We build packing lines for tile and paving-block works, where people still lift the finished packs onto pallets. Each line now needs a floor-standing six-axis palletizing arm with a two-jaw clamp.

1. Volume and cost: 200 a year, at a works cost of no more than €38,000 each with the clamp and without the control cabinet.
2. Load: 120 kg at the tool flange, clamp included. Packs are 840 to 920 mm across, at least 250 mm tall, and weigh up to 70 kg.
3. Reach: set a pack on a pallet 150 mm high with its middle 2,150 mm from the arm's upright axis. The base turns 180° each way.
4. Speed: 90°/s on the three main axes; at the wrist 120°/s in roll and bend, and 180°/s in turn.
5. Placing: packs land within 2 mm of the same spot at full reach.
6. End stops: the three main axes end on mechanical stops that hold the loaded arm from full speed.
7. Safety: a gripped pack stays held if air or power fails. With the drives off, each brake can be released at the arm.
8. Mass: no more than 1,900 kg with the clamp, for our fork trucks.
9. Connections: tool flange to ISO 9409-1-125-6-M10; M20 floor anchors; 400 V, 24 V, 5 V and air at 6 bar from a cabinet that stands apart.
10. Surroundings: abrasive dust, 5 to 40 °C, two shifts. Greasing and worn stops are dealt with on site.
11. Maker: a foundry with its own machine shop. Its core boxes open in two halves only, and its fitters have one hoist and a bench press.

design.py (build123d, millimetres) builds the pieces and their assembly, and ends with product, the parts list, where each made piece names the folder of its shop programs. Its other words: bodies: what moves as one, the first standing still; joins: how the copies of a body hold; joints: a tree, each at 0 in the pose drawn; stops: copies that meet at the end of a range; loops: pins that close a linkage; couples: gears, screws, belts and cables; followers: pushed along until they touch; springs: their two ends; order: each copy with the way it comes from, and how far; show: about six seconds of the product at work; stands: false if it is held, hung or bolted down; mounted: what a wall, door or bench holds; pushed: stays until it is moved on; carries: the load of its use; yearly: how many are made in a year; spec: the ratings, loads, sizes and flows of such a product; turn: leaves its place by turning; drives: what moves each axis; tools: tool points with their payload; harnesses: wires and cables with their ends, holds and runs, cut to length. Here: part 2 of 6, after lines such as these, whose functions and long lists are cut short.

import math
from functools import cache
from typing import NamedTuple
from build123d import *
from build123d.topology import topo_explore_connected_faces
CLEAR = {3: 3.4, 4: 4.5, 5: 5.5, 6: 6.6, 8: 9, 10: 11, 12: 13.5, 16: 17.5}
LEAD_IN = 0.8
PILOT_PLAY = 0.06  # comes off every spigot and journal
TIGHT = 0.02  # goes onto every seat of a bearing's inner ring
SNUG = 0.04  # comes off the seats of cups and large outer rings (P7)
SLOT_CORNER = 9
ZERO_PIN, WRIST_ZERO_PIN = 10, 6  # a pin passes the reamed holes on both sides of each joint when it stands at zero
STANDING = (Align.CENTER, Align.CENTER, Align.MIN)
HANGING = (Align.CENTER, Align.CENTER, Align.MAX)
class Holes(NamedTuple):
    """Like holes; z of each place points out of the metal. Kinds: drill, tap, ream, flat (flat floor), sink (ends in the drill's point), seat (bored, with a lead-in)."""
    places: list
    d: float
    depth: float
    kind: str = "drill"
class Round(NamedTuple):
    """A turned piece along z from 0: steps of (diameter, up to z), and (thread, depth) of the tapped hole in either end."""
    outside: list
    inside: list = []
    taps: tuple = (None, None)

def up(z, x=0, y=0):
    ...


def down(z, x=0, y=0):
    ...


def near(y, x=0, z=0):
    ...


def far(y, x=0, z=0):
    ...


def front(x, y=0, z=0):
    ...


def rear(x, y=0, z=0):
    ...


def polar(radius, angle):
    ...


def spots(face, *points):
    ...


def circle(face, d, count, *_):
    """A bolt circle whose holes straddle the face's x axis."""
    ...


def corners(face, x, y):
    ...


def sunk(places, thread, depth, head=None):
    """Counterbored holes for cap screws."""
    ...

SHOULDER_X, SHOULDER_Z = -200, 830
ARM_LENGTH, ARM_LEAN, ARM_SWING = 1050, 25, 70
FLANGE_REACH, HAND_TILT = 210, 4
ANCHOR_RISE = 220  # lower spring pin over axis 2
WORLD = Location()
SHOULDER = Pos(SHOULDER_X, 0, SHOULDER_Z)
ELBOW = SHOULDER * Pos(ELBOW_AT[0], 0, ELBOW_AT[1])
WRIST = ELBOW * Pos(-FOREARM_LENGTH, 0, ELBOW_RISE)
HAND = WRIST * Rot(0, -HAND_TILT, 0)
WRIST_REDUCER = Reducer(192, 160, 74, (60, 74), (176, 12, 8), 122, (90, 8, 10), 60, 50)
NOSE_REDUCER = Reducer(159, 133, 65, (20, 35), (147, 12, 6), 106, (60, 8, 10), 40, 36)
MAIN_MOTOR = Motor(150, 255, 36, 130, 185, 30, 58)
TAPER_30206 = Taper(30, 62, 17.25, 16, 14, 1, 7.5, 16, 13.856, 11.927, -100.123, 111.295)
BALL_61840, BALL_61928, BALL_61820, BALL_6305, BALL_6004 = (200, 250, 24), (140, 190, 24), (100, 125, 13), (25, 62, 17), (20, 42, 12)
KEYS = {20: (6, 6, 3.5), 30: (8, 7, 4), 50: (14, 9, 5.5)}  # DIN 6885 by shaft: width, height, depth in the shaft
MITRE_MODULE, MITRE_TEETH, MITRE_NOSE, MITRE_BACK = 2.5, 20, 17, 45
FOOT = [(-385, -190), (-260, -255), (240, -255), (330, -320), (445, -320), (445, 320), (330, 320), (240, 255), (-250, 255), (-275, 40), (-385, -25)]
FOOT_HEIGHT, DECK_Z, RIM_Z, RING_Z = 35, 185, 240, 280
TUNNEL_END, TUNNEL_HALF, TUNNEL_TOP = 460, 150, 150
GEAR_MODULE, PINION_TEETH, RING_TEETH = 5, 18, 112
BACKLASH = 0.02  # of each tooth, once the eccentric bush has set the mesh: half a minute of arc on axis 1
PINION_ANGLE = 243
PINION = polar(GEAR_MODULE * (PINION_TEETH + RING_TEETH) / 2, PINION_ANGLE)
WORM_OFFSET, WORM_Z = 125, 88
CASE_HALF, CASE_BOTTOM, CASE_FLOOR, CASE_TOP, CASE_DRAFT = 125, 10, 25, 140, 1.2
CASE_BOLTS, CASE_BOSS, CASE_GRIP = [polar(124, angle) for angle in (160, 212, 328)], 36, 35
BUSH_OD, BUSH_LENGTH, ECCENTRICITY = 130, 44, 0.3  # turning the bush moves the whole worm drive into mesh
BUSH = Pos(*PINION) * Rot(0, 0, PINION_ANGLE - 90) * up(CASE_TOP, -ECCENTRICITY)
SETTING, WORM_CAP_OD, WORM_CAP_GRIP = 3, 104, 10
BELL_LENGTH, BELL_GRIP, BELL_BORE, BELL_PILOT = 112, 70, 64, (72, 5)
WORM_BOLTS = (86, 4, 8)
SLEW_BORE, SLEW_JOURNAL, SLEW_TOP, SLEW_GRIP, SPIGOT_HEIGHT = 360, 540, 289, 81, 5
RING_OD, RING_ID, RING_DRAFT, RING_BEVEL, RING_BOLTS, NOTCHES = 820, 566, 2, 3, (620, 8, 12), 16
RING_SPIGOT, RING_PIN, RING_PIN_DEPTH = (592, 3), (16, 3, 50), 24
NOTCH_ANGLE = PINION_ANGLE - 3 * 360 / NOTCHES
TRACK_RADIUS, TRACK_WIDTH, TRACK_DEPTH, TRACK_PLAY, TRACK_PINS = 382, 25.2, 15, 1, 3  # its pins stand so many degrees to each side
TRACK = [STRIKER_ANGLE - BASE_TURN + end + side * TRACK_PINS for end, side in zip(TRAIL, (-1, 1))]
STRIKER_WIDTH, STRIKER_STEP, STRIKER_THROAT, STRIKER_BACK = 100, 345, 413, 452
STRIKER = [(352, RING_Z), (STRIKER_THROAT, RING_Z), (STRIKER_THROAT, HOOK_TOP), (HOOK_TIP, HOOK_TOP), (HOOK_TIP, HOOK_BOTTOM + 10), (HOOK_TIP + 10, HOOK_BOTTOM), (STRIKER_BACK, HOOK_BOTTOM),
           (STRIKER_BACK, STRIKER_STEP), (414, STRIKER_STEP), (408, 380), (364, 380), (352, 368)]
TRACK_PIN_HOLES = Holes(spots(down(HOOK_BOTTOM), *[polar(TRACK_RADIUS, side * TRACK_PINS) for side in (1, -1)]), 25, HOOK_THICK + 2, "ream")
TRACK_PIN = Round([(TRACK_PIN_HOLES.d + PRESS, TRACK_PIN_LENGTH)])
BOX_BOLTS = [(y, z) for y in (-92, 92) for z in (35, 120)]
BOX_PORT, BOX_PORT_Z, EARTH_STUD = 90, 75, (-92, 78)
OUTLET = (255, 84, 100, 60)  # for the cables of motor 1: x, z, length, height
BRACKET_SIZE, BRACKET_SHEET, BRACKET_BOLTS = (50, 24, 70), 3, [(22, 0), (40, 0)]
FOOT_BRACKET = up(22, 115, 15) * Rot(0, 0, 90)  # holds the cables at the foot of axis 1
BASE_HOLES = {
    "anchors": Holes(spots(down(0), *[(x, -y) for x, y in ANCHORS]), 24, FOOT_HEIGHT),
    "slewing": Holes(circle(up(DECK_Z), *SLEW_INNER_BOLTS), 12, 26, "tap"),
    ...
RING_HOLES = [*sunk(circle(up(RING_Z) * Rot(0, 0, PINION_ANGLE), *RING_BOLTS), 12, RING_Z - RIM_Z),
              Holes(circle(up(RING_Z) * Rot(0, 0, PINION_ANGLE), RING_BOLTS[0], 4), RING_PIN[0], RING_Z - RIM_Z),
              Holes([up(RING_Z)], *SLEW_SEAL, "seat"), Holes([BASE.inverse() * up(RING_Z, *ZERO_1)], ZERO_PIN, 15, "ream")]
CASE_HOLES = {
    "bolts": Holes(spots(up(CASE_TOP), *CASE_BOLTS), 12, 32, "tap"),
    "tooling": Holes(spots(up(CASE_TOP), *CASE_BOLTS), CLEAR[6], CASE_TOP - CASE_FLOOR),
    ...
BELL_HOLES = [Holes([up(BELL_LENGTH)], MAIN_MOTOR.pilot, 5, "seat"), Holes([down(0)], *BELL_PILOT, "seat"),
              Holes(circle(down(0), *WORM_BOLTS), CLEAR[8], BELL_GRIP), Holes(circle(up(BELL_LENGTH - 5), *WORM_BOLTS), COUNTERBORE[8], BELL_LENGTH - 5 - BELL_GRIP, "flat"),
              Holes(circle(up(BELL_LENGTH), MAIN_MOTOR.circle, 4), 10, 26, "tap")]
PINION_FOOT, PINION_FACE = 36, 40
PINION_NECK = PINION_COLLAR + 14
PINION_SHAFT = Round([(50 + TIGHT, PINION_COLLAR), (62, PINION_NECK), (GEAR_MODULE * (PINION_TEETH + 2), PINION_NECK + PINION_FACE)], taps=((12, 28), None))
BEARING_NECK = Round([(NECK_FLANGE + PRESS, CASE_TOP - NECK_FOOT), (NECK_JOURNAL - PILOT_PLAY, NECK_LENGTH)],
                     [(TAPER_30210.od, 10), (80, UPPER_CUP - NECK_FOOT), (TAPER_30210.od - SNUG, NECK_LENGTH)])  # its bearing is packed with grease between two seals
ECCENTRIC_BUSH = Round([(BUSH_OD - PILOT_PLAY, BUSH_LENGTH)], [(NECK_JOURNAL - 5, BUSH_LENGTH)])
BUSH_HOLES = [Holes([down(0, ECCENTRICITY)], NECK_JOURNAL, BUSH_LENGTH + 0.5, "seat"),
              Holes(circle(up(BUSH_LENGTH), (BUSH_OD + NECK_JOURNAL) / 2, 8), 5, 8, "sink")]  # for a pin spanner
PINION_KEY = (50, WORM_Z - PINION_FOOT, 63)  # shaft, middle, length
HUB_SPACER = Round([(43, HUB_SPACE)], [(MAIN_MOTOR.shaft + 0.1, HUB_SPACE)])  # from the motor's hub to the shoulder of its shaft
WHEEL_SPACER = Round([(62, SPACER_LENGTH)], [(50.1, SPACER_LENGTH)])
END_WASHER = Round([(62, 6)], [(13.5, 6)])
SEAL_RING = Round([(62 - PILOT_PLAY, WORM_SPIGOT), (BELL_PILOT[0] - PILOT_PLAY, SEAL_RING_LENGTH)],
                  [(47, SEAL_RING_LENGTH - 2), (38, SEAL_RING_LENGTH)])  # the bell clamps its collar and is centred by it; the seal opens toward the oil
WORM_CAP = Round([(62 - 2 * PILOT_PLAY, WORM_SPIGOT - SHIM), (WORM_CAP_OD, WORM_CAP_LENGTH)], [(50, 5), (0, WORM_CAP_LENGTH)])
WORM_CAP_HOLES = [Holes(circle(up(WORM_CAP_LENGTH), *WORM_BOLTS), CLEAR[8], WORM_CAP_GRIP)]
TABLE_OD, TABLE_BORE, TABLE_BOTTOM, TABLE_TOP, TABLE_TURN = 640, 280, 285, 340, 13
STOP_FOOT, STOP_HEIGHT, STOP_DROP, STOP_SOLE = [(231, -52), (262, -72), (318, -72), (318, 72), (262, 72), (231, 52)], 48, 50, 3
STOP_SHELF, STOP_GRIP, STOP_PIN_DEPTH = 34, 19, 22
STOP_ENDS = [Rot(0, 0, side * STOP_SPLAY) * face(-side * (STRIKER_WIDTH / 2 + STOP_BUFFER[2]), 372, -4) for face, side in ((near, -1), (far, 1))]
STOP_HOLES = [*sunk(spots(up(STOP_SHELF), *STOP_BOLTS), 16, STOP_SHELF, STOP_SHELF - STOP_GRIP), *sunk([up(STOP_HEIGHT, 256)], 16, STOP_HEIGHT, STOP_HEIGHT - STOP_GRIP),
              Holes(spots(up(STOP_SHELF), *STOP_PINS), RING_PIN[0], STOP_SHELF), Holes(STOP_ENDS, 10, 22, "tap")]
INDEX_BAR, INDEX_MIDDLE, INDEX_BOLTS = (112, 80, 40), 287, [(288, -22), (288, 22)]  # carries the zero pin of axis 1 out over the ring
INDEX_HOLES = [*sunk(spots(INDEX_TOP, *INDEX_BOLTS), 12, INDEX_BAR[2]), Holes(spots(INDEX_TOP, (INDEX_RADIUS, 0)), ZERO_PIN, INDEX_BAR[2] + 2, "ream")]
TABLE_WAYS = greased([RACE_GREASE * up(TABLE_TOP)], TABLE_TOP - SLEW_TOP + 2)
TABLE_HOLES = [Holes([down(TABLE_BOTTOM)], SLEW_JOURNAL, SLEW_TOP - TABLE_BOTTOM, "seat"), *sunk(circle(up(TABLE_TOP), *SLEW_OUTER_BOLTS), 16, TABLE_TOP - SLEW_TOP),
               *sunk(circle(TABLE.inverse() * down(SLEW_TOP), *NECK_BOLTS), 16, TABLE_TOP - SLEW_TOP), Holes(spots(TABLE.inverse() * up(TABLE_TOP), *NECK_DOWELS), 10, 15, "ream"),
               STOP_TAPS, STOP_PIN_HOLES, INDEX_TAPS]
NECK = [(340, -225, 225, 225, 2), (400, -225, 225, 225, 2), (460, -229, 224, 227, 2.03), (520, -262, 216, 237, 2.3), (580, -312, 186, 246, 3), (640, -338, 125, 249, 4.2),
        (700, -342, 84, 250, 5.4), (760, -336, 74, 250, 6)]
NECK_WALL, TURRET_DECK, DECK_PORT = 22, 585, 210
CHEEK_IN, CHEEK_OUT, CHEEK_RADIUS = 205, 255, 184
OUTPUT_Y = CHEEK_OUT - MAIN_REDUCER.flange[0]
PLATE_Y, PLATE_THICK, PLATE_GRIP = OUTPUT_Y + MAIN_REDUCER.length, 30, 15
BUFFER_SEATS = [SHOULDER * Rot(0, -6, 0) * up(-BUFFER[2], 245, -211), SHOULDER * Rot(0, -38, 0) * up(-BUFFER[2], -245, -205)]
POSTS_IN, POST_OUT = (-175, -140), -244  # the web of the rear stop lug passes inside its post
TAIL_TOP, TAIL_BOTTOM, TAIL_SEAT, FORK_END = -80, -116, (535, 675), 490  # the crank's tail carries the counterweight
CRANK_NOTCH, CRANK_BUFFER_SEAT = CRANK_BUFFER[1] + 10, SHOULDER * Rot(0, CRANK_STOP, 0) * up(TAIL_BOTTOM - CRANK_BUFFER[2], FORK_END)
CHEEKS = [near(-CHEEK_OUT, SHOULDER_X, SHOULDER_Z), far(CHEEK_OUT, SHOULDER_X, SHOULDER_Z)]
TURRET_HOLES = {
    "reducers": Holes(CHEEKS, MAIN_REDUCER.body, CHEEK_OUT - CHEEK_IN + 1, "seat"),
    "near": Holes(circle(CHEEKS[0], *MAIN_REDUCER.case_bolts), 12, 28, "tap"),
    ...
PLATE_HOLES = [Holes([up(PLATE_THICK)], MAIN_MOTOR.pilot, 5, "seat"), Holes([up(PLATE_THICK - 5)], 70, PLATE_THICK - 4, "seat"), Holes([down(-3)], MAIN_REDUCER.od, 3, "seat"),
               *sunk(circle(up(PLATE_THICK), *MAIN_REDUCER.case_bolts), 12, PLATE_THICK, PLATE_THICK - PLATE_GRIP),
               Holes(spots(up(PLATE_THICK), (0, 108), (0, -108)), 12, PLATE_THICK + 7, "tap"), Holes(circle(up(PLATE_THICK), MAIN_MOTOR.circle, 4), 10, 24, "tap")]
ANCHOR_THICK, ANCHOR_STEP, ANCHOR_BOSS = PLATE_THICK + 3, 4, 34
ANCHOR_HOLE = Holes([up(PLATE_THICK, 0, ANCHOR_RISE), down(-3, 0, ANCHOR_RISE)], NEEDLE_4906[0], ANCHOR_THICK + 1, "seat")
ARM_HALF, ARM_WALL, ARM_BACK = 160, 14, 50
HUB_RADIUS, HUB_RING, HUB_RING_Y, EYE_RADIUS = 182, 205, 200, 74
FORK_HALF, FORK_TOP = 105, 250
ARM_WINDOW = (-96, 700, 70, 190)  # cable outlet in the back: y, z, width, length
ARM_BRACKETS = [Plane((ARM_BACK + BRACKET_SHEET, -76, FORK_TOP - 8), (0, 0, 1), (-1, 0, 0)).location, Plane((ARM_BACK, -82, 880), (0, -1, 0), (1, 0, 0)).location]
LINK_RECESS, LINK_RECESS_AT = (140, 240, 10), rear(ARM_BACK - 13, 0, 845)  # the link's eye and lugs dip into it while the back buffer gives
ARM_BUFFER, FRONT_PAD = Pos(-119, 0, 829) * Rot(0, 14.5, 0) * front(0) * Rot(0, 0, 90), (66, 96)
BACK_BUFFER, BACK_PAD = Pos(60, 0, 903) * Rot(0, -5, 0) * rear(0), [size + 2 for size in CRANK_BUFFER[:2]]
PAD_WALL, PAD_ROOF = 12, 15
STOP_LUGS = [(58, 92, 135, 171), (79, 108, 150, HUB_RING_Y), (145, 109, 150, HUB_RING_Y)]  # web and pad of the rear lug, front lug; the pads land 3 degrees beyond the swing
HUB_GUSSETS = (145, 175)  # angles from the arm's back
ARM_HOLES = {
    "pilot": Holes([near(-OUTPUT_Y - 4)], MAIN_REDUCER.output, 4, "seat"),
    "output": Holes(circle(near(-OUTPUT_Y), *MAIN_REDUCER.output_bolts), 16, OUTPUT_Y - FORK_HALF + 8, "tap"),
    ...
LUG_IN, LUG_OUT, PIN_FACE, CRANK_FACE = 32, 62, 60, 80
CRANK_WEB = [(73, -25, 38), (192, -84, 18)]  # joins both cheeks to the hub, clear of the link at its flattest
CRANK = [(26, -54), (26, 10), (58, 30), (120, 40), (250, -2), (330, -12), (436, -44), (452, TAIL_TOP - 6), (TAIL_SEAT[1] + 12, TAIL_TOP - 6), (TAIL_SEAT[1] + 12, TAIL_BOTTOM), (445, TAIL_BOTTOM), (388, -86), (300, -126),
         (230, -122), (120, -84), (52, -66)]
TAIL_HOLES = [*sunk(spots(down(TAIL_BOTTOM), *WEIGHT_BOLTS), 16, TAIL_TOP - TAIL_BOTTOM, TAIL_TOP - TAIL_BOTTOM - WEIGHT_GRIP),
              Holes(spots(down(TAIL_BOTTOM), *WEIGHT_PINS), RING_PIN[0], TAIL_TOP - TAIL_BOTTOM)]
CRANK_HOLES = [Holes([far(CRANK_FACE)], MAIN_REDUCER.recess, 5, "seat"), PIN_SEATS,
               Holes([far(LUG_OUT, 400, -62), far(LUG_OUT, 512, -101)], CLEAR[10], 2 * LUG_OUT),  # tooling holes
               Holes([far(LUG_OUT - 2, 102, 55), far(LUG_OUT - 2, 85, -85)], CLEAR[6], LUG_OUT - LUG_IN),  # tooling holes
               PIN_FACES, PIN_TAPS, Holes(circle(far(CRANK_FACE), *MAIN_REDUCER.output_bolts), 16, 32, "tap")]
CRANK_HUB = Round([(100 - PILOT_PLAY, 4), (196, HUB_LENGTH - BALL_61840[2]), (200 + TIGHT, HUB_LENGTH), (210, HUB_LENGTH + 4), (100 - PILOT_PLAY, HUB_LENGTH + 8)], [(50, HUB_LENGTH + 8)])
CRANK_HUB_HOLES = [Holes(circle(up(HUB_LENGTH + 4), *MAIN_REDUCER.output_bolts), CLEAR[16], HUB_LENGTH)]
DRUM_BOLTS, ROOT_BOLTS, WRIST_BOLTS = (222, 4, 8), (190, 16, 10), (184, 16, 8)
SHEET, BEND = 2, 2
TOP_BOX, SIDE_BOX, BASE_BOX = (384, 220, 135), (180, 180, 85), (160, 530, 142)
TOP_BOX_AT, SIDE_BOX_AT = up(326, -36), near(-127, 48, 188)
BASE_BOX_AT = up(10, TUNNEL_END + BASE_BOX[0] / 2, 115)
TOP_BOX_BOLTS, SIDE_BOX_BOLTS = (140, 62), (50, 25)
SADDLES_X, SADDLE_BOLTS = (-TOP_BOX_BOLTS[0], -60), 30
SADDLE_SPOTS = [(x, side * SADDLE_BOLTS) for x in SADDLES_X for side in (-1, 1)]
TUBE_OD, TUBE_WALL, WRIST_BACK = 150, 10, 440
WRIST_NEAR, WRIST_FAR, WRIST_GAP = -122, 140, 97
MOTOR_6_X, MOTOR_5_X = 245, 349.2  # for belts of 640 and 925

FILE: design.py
NEAR_COVER_BOLTS = [(x, side * z) for x, z in ((-61, 61), (120, 94), (352, 68)) for side in (-1, 1)]
FAR_COVER_BOLTS = [(x, side * z) for x, z in ((-79, 79), (140, 100), (283, 88)) for side in (-1, 1)]
SLIDE_PLATE, SLIDE_BOLTS = (104, 160, 8), (34, 68)
BEND_OUTPUT = WRIST_FAR - WRIST_REDUCER.flange[0]
WRIST_BRACKET = rear(WRIST_BACK - 5, 43, 25) * Rot(0, 0, -90)
HATCH_AT, HATCH, HATCH_WINDOW, HATCH_BOLTS = up(122, 290), (150, 124, 3), (116, 86), (65, 53)  # over the plugs of motors 5 and 6
HATCH_LIFT = 2  # its screws squeeze the foam gasket by a third
ZERO_5, ZERO_PLUG = -69, (6.4, 8, 9, 2)  # a plug shuts this hole once the zero is set: its shank's diameter and length, and its head's
WRIST_HOLES = {
    "bearing": Holes([near(WRIST_NEAR)], BALL_61820[1] - SNUG, BALL_61820[2], "seat"),
    "shoulder": Holes([near(WRIST_NEAR + BALL_61820[2])], 118, -WRIST_NEAR - BALL_61820[2] - WRIST_GAP + 1, "seat"),
    "reducer": Holes([far(WRIST_FAR)], WRIST_REDUCER.body, WRIST_FAR - WRIST_GAP + 1, "seat"),
    "case": Holes(circle(far(WRIST_FAR), *WRIST_REDUCER.case_bolts), 8, 22, "tap"),
    "plate 6": Holes(corners(near(WRIST_NEAR, MOTOR_6_X), *SLIDE_BOLTS), 8, 22, "tap"),
    "plate 5": Holes(corners(far(WRIST_FAR, MOTOR_5_X), *SLIDE_BOLTS), 8, 22, "tap"),
    "near cover": Holes(spots(near(WRIST_NEAR), *NEAR_COVER_BOLTS), 6, 21, "tap"),
    "far cover": Holes(spots(far(WRIST_FAR), *FAR_COVER_BOLTS), 6, 21, "tap"),
    "pilot": Holes([rear(WRIST_BACK)], 140, 5, "seat"),
    "tube": Holes(circle(rear(WRIST_BACK), *WRIST_BOLTS), 8, 20, "tap"),
    "bracket": Holes(spots(WRIST_BRACKET, *BRACKET_BOLTS), 6, 14, "tap"),
    "dowel": Holes([rear(WRIST_BACK, WRIST_BOLTS[0] / 2)], 10, 15, "ream"),
    "hatch": Holes(corners(HATCH_AT, *HATCH_BOLTS), 6, 13, "tap"),
    "zero": Holes([near(WRIST_NEAR, ZERO_5)], WRIST_ZERO_PIN, -WRIST_NEAR - WRIST_GAP + 2, "ream"),
}
HAND_NEAR, HAND_RADIUS, NOSE_RADIUS, NOSE_END, NOSE_SEAT = -85, 86, 94, 175, 145
TURN_OUTPUT = NOSE_SEAT + NOSE_REDUCER.flange[1]
TRUNNION_BOLTS, TRUNNION_END = (80, 6, 8), 134
# The mitre gears dip in 0.4 litres of fluid gear grease, NLGI 00. With the hand stretched out, the upper plug fills their room and the lower one drains it
MITRE_FACES = Holes([front(-HAND_RADIUS), rear(HAND_RADIUS)], 24, 3, "flat")
HAND_HOLES = {
    "pilot": Holes([far(BEND_OUTPUT + 4)], WRIST_REDUCER.output, 4, "seat"),
    "output": Holes(circle(far(BEND_OUTPUT), *WRIST_REDUCER.output_bolts), 10, 26, "tap"),
    "spigot": Holes([near(HAND_NEAR)], 60, 27, "seat"),
    "trunnion": Holes(circle(near(HAND_NEAR), *TRUNNION_BOLTS), 8, 21, "tap"),
    "mouth": Holes([down(-NOSE_END)], 162, NOSE_END - NOSE_SEAT, "seat"),
    "reducer": Holes([down(-NOSE_SEAT)], NOSE_REDUCER.body, 33, "seat"),
    "bearing": Holes([down(-80)], BALL_6305[1] - TIGHT, 44, "seat"),
    "case": Holes(circle(down(-NOSE_SEAT), *NOSE_REDUCER.case_bolts), 6, 16, "tap"),
    "plug": Holes([Pos(-85, 0, -96) * Rot(0, 29.4, 0) * front(0)], 12, 42, "tap"),  # for the grease of the turn reducer
    "mitre faces": MITRE_FACES,
    "mitre plugs": Holes([place * up(-MITRE_FACES.depth) for place in MITRE_FACES.places], 12, 34, "tap"),
    "bend zero": Holes([HAND.inverse() * WRIST * near(HAND_NEAR, ZERO_5)], WRIST_ZERO_PIN, 10, "ream"),
    "turn zero": Holes([far(NOSE_RADIUS, 0, 15 - NOSE_END)], WRIST_ZERO_PIN, 9, "ream"),  # a gauge with two pins joins it to the hole in the flange's rim
}
TRUNNION_LENGTH = TRUNNION_END - MITRE_BACK
TRUNNION = Round([(60 - PILOT_PLAY, 40), (100 + TIGHT, TRUNNION_LENGTH)], [(BALL_6004[1] - TIGHT / 2, 12), (36, TRUNNION_LENGTH - 12), (BALL_6004[1] - TIGHT / 2, TRUNNION_LENGTH)])
TRUNNION_HOLES = sunk(circle(up(TRUNNION_LENGTH), *TRUNNION_BOLTS), 8, TRUNNION_LENGTH - 40)
CROSS_SHAFT = Round([(20 + TIGHT / 2, 39.5), (25, 104.5), (20 + TIGHT / 2, 144)], taps=((8, 20), (8, 20)))
CROSS_KEYS = [(20, 15, 20), (20, 129, 20)]
FLANGE_THICK, FLANGE_GRIP, TOOL_BOLTS, TOOL_RECESS = FLANGE_REACH - TURN_OUTPUT, 12, (125, 6, 10), 80
TOOL_FLANGE = Round([(160, FLANGE_THICK), (NOSE_REDUCER.recess - PILOT_PLAY, FLANGE_THICK + 4)], [(TOOL_RECESS, 8), (25, FLANGE_THICK + 4)])  # ISO 9409-1-125-6-M10
TOOL_FLANGE_HOLES = [Holes([far(80, 0, FLANGE_THICK / 2)], WRIST_ZERO_PIN, 8, "ream"), *sunk(circle(down(8), *NOSE_REDUCER.output_bolts), 10, FLANGE_THICK - 8, FLANGE_THICK - 8 - FLANGE_GRIP),
                     Holes([down(0, TOOL_BOLTS[0] / 2)], 10, 15, "ream"), Holes(circle(down(0), *TOOL_BOLTS), 10, 24, "tap")]

# ---------------------------------------------------------------- clamp, from the flange's face
TOOL = HAND * Pos(0, 0, -FLANGE_REACH)
JAWS = [TOOL, TOOL * Rot(0, 0, 180)]
HEAD, HEAD_WALL, HEAD_SEAT, HEAD_SPIGOT = (284, 820, 85), 7, 24, 5
GUIDE_PLATE, CYLINDER_PLATE, GUIDE_PLATES_Y, GUIDE_BOLTS_X = (230, 20, 101), (230, 20, 127), (-380, -200), 60
ROD_X, ROD_Z, ROD_SEAT, JAW_Y = 90, -103, 20, -430
JAW_SHUT, JAW_OPEN = -5, 95  # with the near jaw shut on its datum, the far one spans 828 to 928
STROKE = JAW_OPEN - JAW_SHUT
CYLINDER_BORE, CYLINDER_SIDE, CYLINDER_LENGTH, CYLINDER_BOLTS = 80, 96, 54 + STROKE, 36  # ISO 21287
HOSE_WAY_Z = -48
STRAP, STRAP_Z = (780, 20, 5), -141  # ties the cylinder plates together
GRIP_PLATE, LINING, GRIP_BOTTOM = (620, 5, 72), (620, 6, 37), -190
PACK_HEIGHT = 250  # at least, so that it reaches below the fingers: a firm pack of tiles or blocks, 840 to 920 across
JAW_BAR, JAW_BAR_X, JAW_BAR_Z = (616, 40, 60), -7, -117
BEAM, BEAM_TOP, BEAM_PITCH = (664, 10, 88), -93, 60
BEAM_ROWS, BEAM_COLUMNS = (-128, -168), [side * (76 + BEAM_PITCH * k) for side in (-1, 1) for k in range(5)]
BEAMS_X = (17, 17 - BEAM_PITCH)
BEAM_BOLTS = [BEAMS_X[0] + BEAM_COLUMNS[k] for k in (4, 2, 7)]  # where a driver passes the cylinder plate and the fingers
FINGER, FINGERS_X, FINGER_BOLTS = (50, 10, 292), (166, 274), (-104, -130)
FINGER_PAD, PAD_BOLTS = (54, 10, 105), (-307, -369)
FINGER_SLOTS = [(far(JAW_Y, x, JAW_BAR_Z + JAW_BAR[2] / 2) * Rot(0, 0, 90), JAW_BAR[2] + SLOT_CORNER + 1, FINGER[0] + 0.6, FINGER[1]) for x in FINGERS_X]
HEAD_HOLES = [Holes(circle(up(0), *TOOL_BOLTS), CLEAR[10], HEAD_SEAT), Holes([up(0, TOOL_BOLTS[0] / 2)], 10, 15, "ream"),
              *sunk([up(-8, x, side * y) for x in (-GUIDE_BOLTS_X, GUIDE_BOLTS_X) for y in GUIDE_PLATES_Y for side in (-1, 1)], 8, HEAD_SEAT - 8, 8)]
GUIDE_BOTTOM = -HEAD_SEAT - GUIDE_PLATE[2]
BUSH_SEATS = Holes([near(-10, x, ROD_Z) for x in (-ROD_X, ROD_X)], 26, 21, "seat")
PLATE_TAPS = Holes(spots(up(-HEAD_SEAT), (-GUIDE_BOLTS_X, 0), (GUIDE_BOLTS_X, 0)), 8, 23, "tap")
GUIDE_HOLES = [BUSH_SEATS, PLATE_TAPS, Holes([near(-10, 0, HOSE_WAY_Z)], 36, 21, "flat"), Holes(spots(down(GUIDE_BOTTOM), (-GUIDE_BOLTS_X, 0), (GUIDE_BOLTS_X, 0)), 8, 20, "tap")]
CYLINDER_HOLES = [BUSH_SEATS, PLATE_TAPS, Holes([near(-10, 0, ROD_Z)], 24, 21, "flat"), Holes(corners(near(-10, 0, ROD_Z), CYLINDER_BOLTS, CYLINDER_BOLTS), CLEAR[10], 20),
                  Holes([face(side * CYLINDER_PLATE[0] / 2, 0, STRAP_Z) for face, side in ((front, -1), (rear, 1))], 8, 20, "tap")]
JAW_ROD = Round([(20 - PILOT_PLAY, 265 + JAW_OPEN)], taps=((10, 24), (10, 24)))
BAR_FACE = JAW_Y - JAW_BAR[1]
BAR_HOLES = [*sunk([near(BAR_FACE, x, ROD_Z) for x in (-ROD_X, ROD_X)], 10, JAW_BAR[1]), *sunk([near(BAR_FACE, 0, ROD_Z)], 12, JAW_BAR[1]),
             Holes([far(JAW_Y, x, ROD_Z) for x in (-ROD_X, ROD_X)], 20, ROD_SEAT, "seat"), Holes([near(BAR_FACE, x, BEAM_ROWS[0]) for x in BEAM_BOLTS], CLEAR[8], JAW_BAR[1]),
             Holes([far(JAW_Y - FINGER[1], x, z) for x in FINGERS_X for z in FINGER_BOLTS], 8, 23, "tap")]
BEAM_HOLES = [Holes([far(BAR_FACE, x, z) for x in BEAM_COLUMNS for z in BEAM_ROWS], 8, BEAM[1] + 5, "tap")]
VALVE, VALVE_X = (80, 100, 55), -20
VALVE_BOLTS = [(VALVE_X, -35), (VALVE_X, 35)]
CLAMP_X, CLAMP, CLAMP_BOLTS = -160, (30, 70, 56), 27
CONDUIT, CONDUIT_RIB = 31, 29.6  # the rib snaps into a corrugation
VALVE_PLATE = [(-175, -45), (-80, -212), (-35, -212), (25, -55), (25, 55), (-35, 212), (-80, 212), (-175, 45)]
VALVE_SHEET = 5
CONDUIT_PLUG = (24, 5, 37, 3)  # bore, depth, and its head's diameter and height
CLAMP_HOLES = [Holes([front(-CLAMP[0] / 2, 0, CLAMP[2] / 2)], CONDUIT, CLAMP[0] / 2 + 3, "seat"), Holes(spots(down(0), (0, -CLAMP_BOLTS), (0, CLAMP_BOLTS)), 6, 16, "tap"),
               Holes([front(-CLAMP[0] / 2, 0, CLAMP[2] / 2)], CONDUIT_RIB, CLAMP[0] + 1, "seat"),
               Holes([rear(CLAMP[0] / 2, 0, CLAMP[2] / 2)], CONDUIT, CLAMP[0] / 2 - 6, "seat")]  # for the plug behind the conduit's end

# ---------------------------------------------------------------- boxes, pipe and board
PIPE_OD, PIPE_WALL, PIPE_Z, PIPE_RUN, PIPE_BEND, PIPE_RADIUS, PIPE_TIP = 40, 3, 66, 545, 34, 80, 40
PIPE = ELBOW * TOP_BOX_AT * Pos(SADDLES_X[1] + 15, 0, PIPE_Z)
PIPE_MOUTH = Pos(-PIPE_RUN, 0, PIPE_RADIUS) * Rot(0, PIPE_BEND, 0) * front(-PIPE_TIP, 0, -PIPE_RADIUS)
PIPE_END = PIPE * PIPE_MOUTH
SADDLE, SADDLE_GRIP = (20, 80, 100), 20
SADDLE_HOLES = [Holes([front(-SADDLE[0] / 2, 0, PIPE_Z - SHEET)], PIPE_OD + 0.4, SADDLE[0] + 1, "seat"),
                *sunk(spots(up(SADDLE[2]), (0, -SADDLE_BOLTS), (0, SADDLE_BOLTS)), 6, SADDLE[2], SADDLE[2] - SADDLE_GRIP), Holes([up(SADDLE[2])], 8, 22, "tap")]
CUFF_LAP = 30
CUFF = Round([(46, 45)], [(PIPE_OD + 0.2, CUFF_LAP), (CONDUIT_RIB, CUFF_LAP + 3), (CONDUIT, 45)])
CUFF_HOLE = Holes([rear(23, 0, CUFF_LAP / 2)], CLEAR[3], 4)
PIPE_HOLE = Holes([PIPE_MOUTH * rear(PIPE_OD / 2, 0, -CUFF_LAP / 2)], 3, 7, "tap")
# The corner seams and reliefs of each box are welded shut onto square pillars. These stand proud of the rim, which sinks a third into the lid's foam gasket
PILLAR, LID, LID_LAP, LID_GAP, GASKET = 16, 3, 4, 2, 3
PIPE_PORT, FEED_PORT = PIPE_OD + 6, 22  # holes for grommets
FEEDS_X, FEED_Y, FEED_RISE = (-30, 12, 52), 43, (70, 70, 112)  # elbows from the side box to the top box
SIDE_GLAND = rear(SIDE_BOX[0] / 2, 33, 43)
SOCKETS = [rear(BASE_BOX[0] / 2, y, 68) for y in (-75, 170)]  # X1 power, X2 signals
SOCKET_BOLTS, SOCKET_WINDOW, SOCKET_HEIGHT = (41.5, 16), (66, 36), 28  # EN 175301-801, size 10B
HOOD_LOCKS, HOOD_LUGS = [(-44, 0), (44, 0)], (102, 14, 6)  # two screws lock each hood
AIR_INLET = near(-BASE_BOX[1] / 2, -22, 50)
BUTTON_THREAD, BUTTON_DEPTH = 19, 24
BUTTONS = spots(near(-BASE_BOX[1] / 2), (-44, 118), (-14, 118), (16, 118), (46, 118), (16, 88), (46, 88), (46, 54))  # release the brakes of axes 1 to 6, while the last one is held
LID_STUD = (30, 40)
EARTH_BAR, EARTH_WAYS, EARTH_PITCH, EARTH_FEET = (136, 10, 18), 14, 8, [(-62, 0), (62, 0)]  # a terminal for each earth core and screen, for X1 and for the base
EARTH_BAR_AT = up(SHEET, 0, -232)
EARTH_TAPS = Holes(spots(down(0), *EARTH_FEET), 4, 10, "tap")
BOARD, BOARD_BOLTS, BOARD_LIFT = (100, 160), (45, 75), 10
CHANNELS_Y, CHANNEL_PLUG_X, TRUNK_PLUG_X = [23 * (k - 2.5) for k in range(6)], -31, 33
BRAKE_OHMS = (26, 26, 26, 60, 60, 60)
TRUNK_NETS = [net for data, chain in (("DP", "TH0"), ("DN", "TH6")) for net in ("GND", "BRAKE", chain, *[f"{data}{k}" for k in range(1, 7)], "+5V", "ENC0", "+24V")]
BUTTON_NETS = [*[f"LIFT{k}" for k in range(1, 7)], "FUSED"]  # each button joins one of these to the release rail
BOARD_AT = up(SHEET + BOARD_LIFT, -10, 130)
BOX_BRACKET = up(SHEET, -58, -133) * Rot(0, 0, -90)
BOARD_POSTS = [*corners(WORLD, *BOARD_BOLTS), Pos(BOARD_BOLTS[0], 0), Pos(-BOARD_BOLTS[0], 0)]


def channel_nets(axis):
    """Pins 1 to 9 of a motor's signal plugs."""
    return f"DP{axis}", "+5V", f"TH{axis - 1}", "GND", "SCREEN", f"DN{axis}", "ENC0", f"TH{axis}", f"BRK{axis}"


def pillars(box, z=0):
    """In the corners, and half way along each long wall."""
    x, y = [(side - PILLAR) / 2 - SHEET for side in box[:2]]
    middles = [(0, -y), (0, y)] if x > y else [(-x, 0), (x, 0)] if y > x else []
    return corners(up(z), x, y) + spots(up(z), *middles)


def pillar_length(box):
    return box[2] + LID_GAP - SHEET - BEND


FEEDS = [SIDE_BOX_AT * far(SIDE_BOX[1] / 2, x, FEED_Y) for x in FEEDS_X]
BOX_WALL = BASE_BOX_AT.inverse() * rear(TUNNEL_END + SHEET)
TOP_STUDS = Holes([near(-TOP_BOX[1] / 2, -115, 40)], CLEAR[6], SHEET)
SIDE_STUDS = Holes([front(-SIDE_BOX[0] / 2, 52, z) for z in (22, 66)], CLEAR[6], SHEET)
TOP_BOX_HOLES = [Holes(corners(up(SHEET), *TOP_BOX_BOLTS) + spots(up(SHEET), *SADDLE_SPOTS), CLEAR[6], SHEET),
                 Holes([front(-TOP_BOX[0] / 2, 0, PIPE_Z)], PIPE_PORT, SHEET),
                 Holes([near(-TOP_BOX[1] / 2, (at := (TOP_BOX_AT.inverse() * feed).position).X, at.Z + rise) for feed, rise in zip(FEEDS, FEED_RISE)], FEED_PORT, SHEET), TOP_STUDS]
SIDE_BOX_HOLES = [Holes(corners(up(SHEET), *SIDE_BOX_BOLTS), CLEAR[6], SHEET), Holes([SIDE_BOX_AT.inverse() * feed for feed in FEEDS], 16.5, SHEET), Holes([SIDE_GLAND], 25.5, SHEET), SIDE_STUDS]
BASE_BOX_HOLES = [Holes(spots(BOX_BRACKET, *BRACKET_BOLTS) + spots(BOX_WALL, EARTH_STUD), CLEAR[6], SHEET),
                  Holes(spots(BOX_WALL, *BOX_BOLTS), CLEAR[8], SHEET), Holes(spots(BOX_WALL, (0, BOX_PORT_Z)), BOX_PORT, SHEET),
                  Holes([BOARD_AT * Pos(0, 0, -BOARD_LIFT) * post for post in BOARD_POSTS], CLEAR[3], SHEET), Holes([AIR_INLET], 16.5, SHEET), Holes(BUTTONS, BUTTON_THREAD + 0.3, SHEET),
                  Holes([place for socket in SOCKETS for place in corners(socket, *SOCKET_BOLTS)] + spots(EARTH_BAR_AT, *EARTH_FEET), CLEAR[4], SHEET)]


# ---------------------------------------------------------------- features that many pieces share
def drill(*patterns):
    """Cuts the holes into the piece that is being built."""
    for holes in patterns:
        over = 0 if holes.kind == "seat" else 1
        with Locations(*[place * Pos(0, 0, over) for place in holes.places]):
            Cylinder(holes.d / 2, holes.depth + over, align=HANGING, mode=Mode.SUBTRACT)
            if holes.kind == "seat":
                Cone(holes.d / 2, holes.d / 2 + LEAD_IN, LEAD_IN, align=HANGING, mode=Mode.SUBTRACT)
            if holes.kind == "sink":
                with Locations((0, 0, -holes.depth - over)):
                    Cone(0, holes.d / 2, 0.3 * holes.d, align=HANGING, mode=Mode.SUBTRACT)


def blend(part, radius):
    """Fillets the hollow corners that the last feature left."""
    def hollow(edge):
        normals = [Face(face).normal_at(edge @ 0.5) for face in topo_explore_connected_faces(edge, part.part)]
        return len(normals) == 2 and normals[0].dot(normals[1]) < 0.9 and part.solid().is_inside(edge @ 0.5 + (normals[0] - normals[1]).normalized() * 0.3)

    fillet(part.edges(Select.LAST).filter_by(hollow).sort_by(Axis((0, 0, 0), (1, 2, 3))), radius)


def soften(part, radius):
    """Rounds every sharp edge."""
    def sharp(edge):
        normals = [Face(face).normal_at(edge @ 0.5) for face in topo_explore_connected_faces(edge, part.part)]
        return len(normals) == 2 and normals[0].dot(normals[1]) < 0.97

    fillet(part.edges().filter_by(sharp), radius)


def outline(points, radius=0):
    with BuildSketch() as sketch:
        turn = sum(a[0] * b[1] - b[0] * a[1] for a, b in zip(points, [*points[1:], points[0]]))
        Polygon(*(points if turn > 0 else points[::-1]), align=None)
        if radius:
            fillet(sketch.vertices(), radius)
    return sketch.sketch


def oblong(width, height, radius):
    with BuildSketch() as sketch:
        RectangleRounded(width, height, radius)
    return sketch.sketch


def wrapped(circles, inset=0):
    """The outline of a band laid anticlockwise round circles (x, y, radius)."""
    pairs = list(zip(circles, [*circles[1:], circles[0]]))
    ways = [math.degrees(math.atan2(b[1] - a[1], b[0] - a[0]) - math.acos((a[2] - b[2]) / math.dist(a[:2], b[:2]))) for a, b in pairs]

    def rim(round_, angle):
        return Vector(*round_[:2]) + Vector(*polar(round_[2] - inset, angle))

    with BuildSketch() as sketch:
        with BuildLine():
            for (a, b), way, onward in zip(pairs, ways, [*ways[1:], ways[0]]):
                Line(rim(a, way), rim(b, way))
                ThreePointArc(rim(b, way), rim(b, way + (onward - way) % 360 / 2), rim(b, onward))
        make_face()
    return sketch.sketch


def drafted(sketch, face, height, draft=1.5, edge=0):
    """A sketch raised from a face with draft, its top edge rounded."""
    with BuildPart() as part:
        extrude(sketch, amount=height, taper=draft)
        if edge:
            fillet(part.faces().sort_by(Axis.Z)[-1].edges(), edge)
    return face * part.part


def parted(sketch, to_near, to_far, draft=1.5, edge=0):
    """A side outline, drafted both ways from the parting on y = 0."""
    return [drafted(sketch, near(0), to_near, draft, edge), drafted(sketch, near(0), to_far, draft, edge).mirror(Plane.XZ)]


def revolved(points, radius=0):
    """A section of (radius, z) turned about z."""
    with BuildPart() as part:
        revolve(Plane.XZ * outline(points, radius), Axis.Z)
    return part.part


def contour(steps, outside):
    """Points (radius, z) along the steps of a turned face, with a lead-in on each outer edge and each mouth."""
    points, start = [], 0
    for k, (d, end) in enumerate(steps):
        lead = -LEAD_IN if outside else LEAD_IN
        first = d and (k == 0 or outside and steps[k - 1][0] < d - 2)
        last = d and (k == len(steps) - 1 or outside and steps[k + 1][0] < d - 2)
        points += [(d / 2 + lead, start), (d / 2, start + LEAD_IN)] if first else [(d / 2, start)]
        points += [(d / 2, end - LEAD_IN), (d / 2 + lead, end)] if last else [(d / 2, end)]
        start = end
    return points


def turned(size, holes=(), keyseats=(), keyway=None):
    length = size.outside[-1][1]
    with BuildPart() as part:
        add(revolved(contour(size.outside, True) + contour(size.inside or [(0, length)], False)[::-1]))
        drill(*holes, *[Holes([end], *tap, "tap") for end, tap in zip((down(0), up(length)), size.taps) if tap])
        for shaft, middle, long in keyseats:
            with BuildSketch(Plane(rear(shaft / 2 - KEYS[shaft][2], 0, middle))):
                SlotOverall(long, KEYS[shaft][0], rotation=90)
            extrude(amount=KEYS[shaft][1], mode=Mode.SUBTRACT)
        if keyway:
            cut_keyway(keyway, 0, length)
    return part.part


def key_top(shaft):
    return shaft / 2 + KEYS[shaft][1] - KEYS[shaft][2]


def cut_keyway(shaft, start, end):
    with Locations((0, 0, start)):
        Box(key_top(shaft) + 0.3, KEYS[shaft][0], end - start, align=(Align.MIN, Align.CENTER, Align.MIN), mode=Mode.SUBTRACT)


def cut_slot(mouth, length, width, depth):
    extrude(mouth * oblong(2 * length, width, SLOT_CORNER), amount=-depth, mode=Mode.SUBTRACT)


def key_place(shaft, middle, _=None):
    return rear(shaft / 2 - KEYS[shaft][2], 0, middle)


def involute(angle):
    return math.tan(angle) - angle


def toothed(flank, teeth):
    """A wheel's outline from points (radius, half angle) of a flank, root to tip; a tooth lies on +x."""
    (root, foot), *curve = flank
    with BuildLine() as tooth:
        for side in (-1, 1):
            for k in range(0, len(curve) - 1, 2):
                ThreePointArc(*[polar(r, side * half) for r, half in curve[k:k + 3]])
            Line(polar(root, side * foot), polar(curve[0][0], side * curve[0][1]))
        ThreePointArc(*[polar(curve[-1][0], side * curve[-1][1]) for side in (-1, 0, 1)])
        Line(polar(root, foot), polar(root, 360 / teeth - foot))
    return Face(Wire([Rot(0, 0, 360 * k / teeth) * edge for k in range(teeth) for edge in tooth.edges()]))


def spur_teeth(module, teeth, backlash):
    pitch, pressure = module * teeth / 2, math.radians(20)
    base = pitch * math.cos(pressure)
    radii = [max(base, pitch + module * share) for share in (-0.8, -0.35, 0, 0.5, 1)]
    halves = [math.degrees((math.pi * module / 2 - backlash) / (2 * pitch) + involute(pressure) - involute(math.acos(base / r))) for r in radii]
    root = pitch - 1.25 * module
    wheel = toothed([(root, halves[0] * (1.4 * radii[0] / root - 0.4)), *zip(radii, halves)], teeth)
    return wheel.fillet_2d(0.38 * module, [v for v in wheel.vertices() if math.hypot(v.X, v.Y) < root + 0.01])


def hobbed(blank, module, teeth, backlash, start, end):
    with BuildPart() as part:
        add(blank)
        with BuildSketch(Plane.XY.offset(start)):
            Circle(module * (teeth + 4) / 2)
            add(spur_teeth(module, teeth, backlash), mode=Mode.SUBTRACT)
        extrude(amount=end - start, mode=Mode.SUBTRACT)
    return part.part


def plate(sketch, face, thickness, holes=()):
    with BuildPart() as part:
        extrude(face * sketch, amount=thickness)
        drill(*holes)
    return part.part


def machined(casting, holes):
    with BuildPart() as part:
        add(casting)
        drill(*holes)
    return part.part

# ---------------------------------------------------------------- base and axis 1
@cache
def base_casting():
    with BuildPart() as part:
        add(drafted(outline(FOOT, 25), WORLD, FOOT_HEIGHT, 3, 5))
        with BuildSketch(Plane(up(0, PINION[0], PINION[1] - 100))):  # notch for the gear case
            SlotOverall(480, 280, rotation=90)
        extrude(amount=FOOT_HEIGHT, mode=Mode.SUBTRACT)
        add(revolved([(0, 0), (185, 0), (185, CASE_TOP + 2), (200, 150), (300, 150), (325, 185), (327, RIM_Z), (0, RIM_Z)]))
        with BuildSketch(Plane(rear(0, 0, TUNNEL_TOP / 2))):
            RectangleRounded(2 * TUNNEL_HALF, TUNNEL_TOP, 12)
        extrude(amount=TUNNEL_END)
        for side, toe in ((-1, -372), (1, -255)):  # gussets on the tunnel and on the front foot
            extrude(near(side * 125) * outline([(250, 140), (440, 140), (440, 153), (300, 232), (250, 232)]), amount=10, both=True)
            extrude(near(side * 105) * outline([(toe, 30), (-130, 30), (-130, 160), (max(toe, -275), 160), (toe, 48)]), amount=10, both=True)
            extrude(rear(335) * outline([(side * 140, 30), (side * 300, 30), (side * 300, 45), (side * 140, 135)]), amount=10, both=True)
        blend(part, 3)
        with Locations(up(CASE_TOP, *PINION)):  # pinion barrel on the gear case's flange
            Cylinder(137, 16, align=STANDING)
            Cone(90, 85, RIM_Z - CASE_TOP, align=STANDING)
            with Locations(*CASE_BOLTS):
                Cylinder(12, CASE_BOSS, align=STANDING)
        blend(part, 6)
        add(drafted(oblong(48, 24, 5), Pos(*PINION) * Rot(0, 0, PINION_ANGLE) * rear(80, 0, 178), 12, 8))  # pad on the barrel
        spigot = (SLEW_BORE - PILOT_PLAY) / 2
        add(revolved([(0, 0), (160, 0), (160, DECK_Z + SPIGOT_HEIGHT), (spigot, DECK_Z + SPIGOT_HEIGHT), (spigot, DECK_Z), (250, DECK_Z), (255, 178), (292, 178), (294, RIM_Z), (0, RIM_Z)]), mode=Mode.SUBTRACT)
        with Locations(BUSH * up(BUSH_LENGTH)):
            Cylinder(BUSH_OD / 2 + 8, 24, align=HANGING)
            Cylinder(BUSH_OD / 2 + 2, RIM_Z, align=STANDING, mode=Mode.SUBTRACT)
        with BuildSketch(Plane(rear(0, 0, BOX_PORT_Z))):  # cable tunnel
            RectangleRounded(256, 106, 25)
        extrude(amount=TUNNEL_END - 28, mode=Mode.SUBTRACT)
        blend(part, 10)
        with BuildSketch(Plane(rear(0, 0, BOX_PORT_Z))):
            RectangleRounded(140, 96, 25)
        extrude(amount=TUNNEL_END, mode=Mode.SUBTRACT)
        with BuildSketch(Plane(near(-100, *OUTLET[:2]))):
            SlotOverall(*OUTLET[2:])
        extrude(amount=60, mode=Mode.SUBTRACT)
        extrude(FOOT_BRACKET * Pos(25, -20) * oblong(70, 80, 10), amount=-FOOT_BRACKET.position.Z)  # tongue for the cable bracket
    return part.part


def make_base():
    return machined(base_casting(), BASE_HOLES.values())


@cache
def notched_ring_casting():
    with BuildPart() as part:
        add(revolved([(RING_ID / 2, RIM_Z), (RING_OD / 2, RIM_Z), (RING_OD / 2 - RING_DRAFT, RING_Z), (RING_ID / 2 + RING_DRAFT, RING_Z)]))
        chamfer(part.edges().filter_by(GeomType.CIRCLE).sort_by(SortBy.RADIUS)[-2:], RING_BEVEL)
        spigot, low = (RING_SPIGOT[0] - 2 * PILOT_PLAY) / 2, RIM_Z - RING_SPIGOT[1]
        add(revolved([(RING_ID / 2, low), (spigot, low), (spigot, RIM_Z), (RING_ID / 2, RIM_Z)]))
        for sketch, radius, depth, shift in ((oblong(56, 72, 8), 368, 14, 0), (oblong(66, 16, 5), 368, 9, 0.5)):
            pocket = drafted(sketch, down(RING_Z, radius), depth, 8, 3)
            add([Rot(0, 0, NOTCH_ANGLE + (k + shift) * 360 / NOTCHES) * pocket for k in range(NOTCHES)], mode=Mode.SUBTRACT)
    return part.part


def make_notched_ring():
    with BuildPart() as part:
        add(notched_ring_casting())
        with BuildSketch(Plane(up(RIM_Z))):  # the striker's track
            SlotArc(Edge.make_circle(TRACK_RADIUS, start_angle=TRACK[0], end_angle=TRACK[1]), TRACK_WIDTH)
        extrude(amount=TRACK_DEPTH, mode=Mode.SUBTRACT)
        drill(*RING_HOLES)
    return part.part


@cache
def stop_block_casting():
    """A foot on the turntable, a spine, and a nose that hangs over the ring between the two buffers."""
    cheek = [tuple((STOP_ENDS[1] * Pos(x, 0)).position)[:2] for x in (-32, 32)]
    spine, nose = [[*half, *[(x, -y) for x, y in half[::-1]]] for half in ([(237, 21), (335, 24), *cheek, (424, 22)], [(330, 20), *cheek, (424, 22)])]
    with BuildPart() as part:
        add(drafted(outline(STOP_FOOT, 10), up(STOP_SOLE), STOP_SHELF - STOP_SOLE, 2, 4))
        add(drafted(outline(spine, 5), up(STOP_SOLE), STOP_HEIGHT - STOP_SOLE, 1, 3))
        add(drafted(outline(nose, 5), down(STOP_SOLE), STOP_DROP + STOP_SOLE, 1, 3))
        add(drafted(outline(STOP_FOOT, 10), down(STOP_SOLE), STOP_SOLE, 2))
    return part.part


def make_stop_block():
    return machined(stop_block_casting(), STOP_HOLES)


def striker_side():
    with BuildSketch() as sketch:
        add(outline(STRIKER))
        fillet([v for v in sketch.vertices() if v.Y > STRIKER_STEP], 6)
        fillet([v for v in sketch.vertices() if abs(v.X - STRIKER_THROAT) < 0.01], 5)
    return sketch.sketch


def make_striker():
    return plate(striker_side(), near(STRIKER_WIDTH / 2), STRIKER_WIDTH, [TRACK_PIN_HOLES])


def make_track_pin():
    return turned(TRACK_PIN)


@cache
def gear_case_casting():
    with BuildPart() as part:
        add(revolved([(0, CASE_BOTTOM), (60, CASE_BOTTOM), (66, CASE_FLOOR), (134.5, CASE_FLOOR), (137, CASE_TOP), (0, CASE_TOP)]))
        blend(part, 6)
        add(drafted(oblong(2 * CASE_HALF - 6, 170, 14), down(CASE_TOP, 0, -120), CASE_TOP - CASE_FLOOR, CASE_DRAFT, 6))
        blend(part, 10)
        with Locations(rear(0, -WORM_OFFSET, WORM_Z)):
            Cylinder(51.5, 2 * CASE_HALF)
        add(revolved([(0, 0), (40, 0), (40, 63), (62, 63), (70, 45), (106, 45), (107, CASE_TOP), (0, CASE_TOP)]), mode=Mode.SUBTRACT)
        blend(part, 6)
        with BuildSketch(Plane(up(45, 0, -125))):  # oil bath
            RectangleRounded(184, 120, 15)
        extrude(amount=77, mode=Mode.SUBTRACT)
    return part.part


def make_gear_case():
    return machined(gear_case_casting(), CASE_HOLES.values())


@cache
def motor_bell_casting():
    with BuildPart() as part:
        add(drafted(oblong(156, 156, 12), down(BELL_LENGTH), 20, 2))
        add(revolved([(0, 0), (62, 0), (68, BELL_LENGTH - 30), (76, BELL_LENGTH - 18), (0, BELL_LENGTH - 18)]))
        blend(part, 10)
        Cylinder(BELL_BORE / 2, BELL_LENGTH, align=STANDING, mode=Mode.SUBTRACT)
    return part.part


def make_motor_bell():
    return machined(motor_bell_casting(), BELL_HOLES)


def make_pinion_shaft():
    return hobbed(turned(PINION_SHAFT, keyseats=[PINION_KEY]), GEAR_MODULE, PINION_TEETH, BACKLASH, PINION_NECK, PINION_NECK + PINION_FACE)


def make_wheel_spacer():
    return turned(WHEEL_SPACER)


def make_end_washer():
    return turned(END_WASHER)


def make_seal_ring():
    return turned(SEAL_RING)


def make_worm_cap():
    return turned(WORM_CAP, WORM_CAP_HOLES)


def setting_side():
    with BuildSketch() as sketch:
        Circle(WORM_CAP_OD / 2)
        Circle(TAPER_30206.od / 2 + 0.2, mode=Mode.SUBTRACT)
        with Locations(*circle(WORLD, *WORM_BOLTS)):
            Circle(CLEAR[8] / 2, mode=Mode.SUBTRACT)
    return sketch.sketch


def make_setting_ring():
    return plate(setting_side(), WORLD, SETTING)


def make_hub_spacer():
    return turned(HUB_SPACER, keyway=MAIN_MOTOR.shaft)


def make_bearing_neck():
    return turned(BEARING_NECK)


def make_eccentric_bush():
    return turned(ECCENTRIC_BUSH, BUSH_HOLES)


# ---------------------------------------------------------------- turntable and turret
def make_turntable():
    with BuildPart() as part:
        with BuildSketch(Plane.XY.offset(TABLE_BOTTOM)):
            Circle(TABLE_OD / 2)
            Circle(TABLE_BORE / 2, mode=Mode.SUBTRACT)
        extrude(amount=TABLE_TOP - TABLE_BOTTOM)
        chamfer(part.edges().filter_by(GeomType.CIRCLE).group_by(SortBy.RADIUS)[-1], LEAD_IN)
        drill(*TABLE_HOLES, *TABLE_WAYS)
    return part.part


def make_index_bar():
    with BuildPart() as part:
        with Locations(up(0, INDEX_MIDDLE)):
            Box(*INDEX_BAR, align=STANDING)
        drill(*INDEX_HOLES)
    return part.part


def neck_section(z, nose, tail, half, fullness, inset):
    """A superellipse whose halves lean in from the parting on y = 0."""
    middle, long, half, halves = (nose + tail) / 2, (tail - nose) / 2 - inset, half - inset, []
    for side in (1, -1):
        points = []
        for k in range(17):
            x, y = polar(1, 180 * k / 16)
            reach = (abs(x) ** fullness + abs(y) ** fullness) ** (-1 / fullness)
            points.append(Vector(middle + (long - 0.025 * half * y * reach) * x * reach, side * half * y * reach, z))
        halves.append(Edge.make_spline(points, [Vector(-0.03, way * side, 0) * 0.2 * half for way in (1, -1)], parameters=list(range(17)), scale=False))
    return Wire(halves)


@cache
def neck_body(inset=0):
    return Solid.make_loft([neck_section(*row, inset) for row in NECK])


@cache
def turret_casting():
    with BuildPart() as room:
        add(neck_body(NECK_WALL))
        with Locations(up(TABLE_TOP + 42)):
            Box(900, 900, TURRET_DECK - NECK_WALL - TABLE_TOP - 42, align=STANDING, mode=Mode.INTERSECT)
        extrude(CRANK_BUFFER_SEAT * rear(-170, 0, 100 - NECK_WALL) * oblong(CRANK_NOTCH + 2 * NECK_WALL, 200, NECK_WALL), amount=260, mode=Mode.SUBTRACT)
    with BuildPart() as part:
        add(neck_body())
        cheek = drafted(wrapped([(0, 0, CHEEK_RADIUS), (95, -195, 120)]), SHOULDER * near(-150), CHEEK_OUT - 154, 4, 12)
        rest = drafted(oblong(160, 40, 6), SHOULDER * near(-CHEEK_IN + 1, 0, CHEEK_RADIUS - 22), 24, 1, 4)  # jig pads
        add([cheek, rest, cheek.mirror(Plane.XZ), rest.mirror(Plane.XZ)])
        blend(part, 10)
        with Locations(*CHEEKS):
            Cone(170, 168, 30, align=HANGING)
        with Locations(up(TURRET_DECK)):
            Box(1000, 2 * CHEEK_IN, 600, align=STANDING, mode=Mode.SUBTRACT)
        blend(part, 10)
        for seat, inner, foot in zip(BUFFER_SEATS, POSTS_IN, ([(255, -275), (175, -275), (207, -80)], [(-135, -275), (-50, -275), (-75, -205)])):  # posts under the buffers
            ends = [(SHOULDER.inverse() * seat * Pos(x, 0)).position for x in (-33, 33)]
            top = sorted([(end.X, end.Z) for end in ends], key=lambda point: abs(point[0]))
            extrude(SHOULDER * near(inner) * outline(top + foot), amount=inner - POST_OUT)
            with BuildSketch(Plane(SHOULDER * near(inner))) as pocket:
                add(outline(top + foot))
                offset(amount=-17)
                with Locations((0, TURRET_DECK - SHOULDER_Z)):
                    Rectangle(600, 100, align=(Align.CENTER, Align.MAX), mode=Mode.SUBTRACT)
                fillet(pocket.vertices(), 5)
            extrude(amount=inner - POST_OUT - 20, mode=Mode.SUBTRACT)
        blend(part, 6)
        with Locations(SHOULDER * near(0)):  # room for the arm's hub
            Cylinder(HUB_RING + 4, 2 * CHEEK_IN, mode=Mode.SUBTRACT)
        extrude(CRANK_BUFFER_SEAT * rear(-180, 0, 75) * oblong(CRANK_NOTCH, 150, 4), amount=270, mode=Mode.SUBTRACT)  # notch for the crank
        add(room.part, mode=Mode.SUBTRACT)
        with Locations(up(TABLE_TOP)):
            Cylinder(155, 60, align=STANDING, mode=Mode.SUBTRACT)
            Cylinder(DECK_PORT / 2, TURRET_DECK - TABLE_TOP + 10, align=STANDING, mode=Mode.SUBTRACT)
    return part.part


def make_turret():
    return machined(turret_casting(), TURRET_HOLES.values())


@cache
def motor_plate_casting(lug):
    with BuildPart() as part:
        add(revolved([(0, -3), (173, -3), (171, 14), (168, 17), (141, 17), (137, PLATE_THICK), (0, PLATE_THICK)]))
        if lug:
            add(drafted(wrapped([(0, ANCHOR_RISE, 44), (-62, 95, 40), (62, 95, 40)]), up(-3), ANCHOR_THICK - ANCHOR_STEP, 4))
            blend(part, 3)
            with Locations(ANCHOR_HOLE.places[0]):
                Cone(ANCHOR_BOSS + 1, ANCHOR_BOSS, ANCHOR_STEP, align=HANGING)
            blend(part, 3)
            add(drafted(oblong(30, 100, 4), Rot(0, 0, 155) * up(-3, 162), 16, 4))  # pad on the rim
    return part.part


def make_anchor_plate():
    return machined(motor_plate_casting(True), [*PLATE_HOLES, ANCHOR_HOLE])


def make_motor_plate():
    return machined(motor_plate_casting(False), PLATE_HOLES)


# ---------------------------------------------------------------- lower arm, crank and link
def arm_side(inset=0):
    with BuildSketch() as sketch:
        add(wrapped([(0, 0, HUB_RADIUS), (0, ARM_LENGTH, EYE_RADIUS)], inset))
        with Locations((ARM_BACK - inset, 0)):
            Rectangle(HUB_RADIUS, ARM_LENGTH + 20, align=(Align.MIN, Align.MIN), mode=Mode.SUBTRACT)
        Circle(HUB_RADIUS - inset)
        with Locations((0, ARM_LENGTH)):
            Circle(EYE_RADIUS - inset)
        fillet([v for v in sketch.vertices() if abs(v.X - ARM_BACK + inset) < 0.01 and 0 < v.Y < ARM_LENGTH], 60)
    return sketch.sketch


def stop_lug(face, back):
    """A lug on the near hub ring; its angles count from the arm's back toward its front."""
    return outline([polar(170, face), polar(278, face), polar(272, face + (back - face) * 0.4), polar(170, back)], 5)


@cache
def lower_arm_casting():
    with BuildPart() as part:
        add(parted(arm_side(), ARM_HALF, ARM_HALF, 1, 20))
        with Locations(near(-125), far(125)):
            Cone(HUB_RING, HUB_RING - 2, HUB_RING_Y - 125, align=STANDING)
        blend(part, 10)
        for face, back, inner, outer in STOP_LUGS:
            add(drafted(stop_lug(face, back), near(-inner), outer - inner, 1.5))
        for side in (-1, 1):  # gussets behind the hub rings
            gusset = outline([(175, side * 20), (HUB_RING - 2, side * 124), (HUB_RING - 2, side * 130), (175, side * 130)])
            extrude([Rot(0, -angle, 0) * gusset.face() for angle in HUB_GUSSETS], amount=7, both=True)
        with Locations(ARM_BUFFER):
            Box(*FRONT_PAD, 32, align=HANGING)
        with Locations(BACK_BUFFER):
            Box(BACK_PAD[0] + 8, BACK_PAD[1] + 4, 18, align=HANGING)
        with Locations(ARM_BRACKETS[0] * down(BRACKET_SHEET, 31), ARM_BRACKETS[1] * Pos(25, 0)):
            Box(56, 30, 10, align=HANGING)
        for y in (-125, 125):  # lifting eyes
            with BuildSketch(Plane(near(y))):
                add(wrapped([(-140, 745, 35), (-105, 705, 24), (-88, 825, 24)]))
                add(wrapped([(-140, 745, 15), (-122, 726, 8), (-113, 780, 8)]), mode=Mode.SUBTRACT)
            extrude(amount=10, both=True)
        blend(part, 3)
        with BuildSketch(Plane(near(0))):  # the box
            add(arm_side(ARM_WALL + 1))
            with Locations((0, HUB_RING + 10)):
                Rectangle(500, ARM_LENGTH - HUB_RING - 72, align=(Align.CENTER, Align.MIN), mode=Mode.INTERSECT)
        extrude(amount=ARM_HALF - ARM_WALL, both=True, mode=Mode.SUBTRACT)
        blend(part, 6)
        with BuildSketch(Plane(near(0))):  # the fork, open behind and below
            Circle(HUB_RADIUS - ARM_WALL - 2)
            add(outline([(0, 0), polar(320, 215), (0, -320), (320, -320), (320, FORK_TOP), (-135, FORK_TOP), (-160, 0)]))
        extrude(amount=FORK_HALF, both=True, mode=Mode.SUBTRACT)
        with Locations(near(-OUTPUT_Y - 4), far(OUTPUT_Y + 4)):  # recesses for the reducers
            Cone(172, 176, HUB_RING_Y - OUTPUT_Y - 4, align=STANDING, mode=Mode.SUBTRACT)
        blend(part, 6)
        with Locations(far(0)):
            Cylinder(118, ARM_HALF, align=STANDING, mode=Mode.SUBTRACT)
            Cylinder(50, ARM_HALF, align=HANGING, mode=Mode.SUBTRACT)
        with Locations(far(0, 0, ARM_LENGTH)):
            Cylinder(40, 2 * ARM_HALF, mode=Mode.SUBTRACT)
        extrude(Pos(0, 0, ARM_WALL) * LINK_RECESS_AT * oblong(LINK_RECESS[0] + 2 * ARM_WALL, LINK_RECESS[1] + 4 * ARM_WALL, LINK_RECESS[2]), amount=-ARM_WALL)  # the wall follows the recess, and runs into the eye
        blend(part, 4)
        with BuildSketch(Plane(LINK_RECESS_AT)):
            RectangleRounded(*LINK_RECESS)
            with Locations((0, BACK_BUFFER.position.Z - LINK_RECESS_AT.position.Z)):
                RectangleRounded(*BACK_PAD, 5, mode=Mode.SUBTRACT)
        extrude(amount=40, mode=Mode.SUBTRACT)
        blend(part, 3)
        for seat, pad in ((ARM_BUFFER, FRONT_PAD), (BACK_BUFFER, BACK_PAD)):  # the core hollows both pads
            extrude(seat * up(-PAD_ROOF) * oblong(*[size - 2 * PAD_WALL for size in pad], 5), amount=-35, mode=Mode.SUBTRACT)
            blend(part, 3)
        with BuildSketch(Plane(rear(20, *ARM_WINDOW[:2]))):
            RectangleRounded(*ARM_WINDOW[2:], 30)
        extrude(amount=40, mode=Mode.SUBTRACT)
    return part.part


def make_lower_arm():
    return machined(lower_arm_casting(), ARM_HOLES.values())


def tail_seat():
    return Pos(sum(TAIL_SEAT) / 2, 0) * oblong(TAIL_SEAT[1] - TAIL_SEAT[0], 2 * LUG_OUT - 8, 8)


@cache
def crank_casting():
    with BuildPart() as part:
        add(drafted(wrapped([(0, 0, 104), (170, 30, 62)]), far(LUG_IN), LUG_OUT - LUG_IN - 2))
        with Locations(far(LUG_IN)):
            Cone(106, 104, CRANK_FACE - LUG_IN, align=STANDING)
        blend(part, 6)
        add(parted(outline(CRANK, 10), LUG_OUT, LUG_OUT))
        Box(2 * FORK_END, 2 * LUG_IN, 400, mode=Mode.SUBTRACT)
        blend(part, 6)
        extrude(near(0) * wrapped(CRANK_WEB), amount=LUG_IN, both=True)
        blend(part, 5)
        extrude(up(TAIL_TOP) * tail_seat(), amount=-12)
    return part.part


def make_crank():
    return machined(crank_casting(), CRANK_HOLES + TAIL_HOLES)


def make_crank_hub():
    return turned(CRANK_HUB, CRANK_HUB_HOLES)
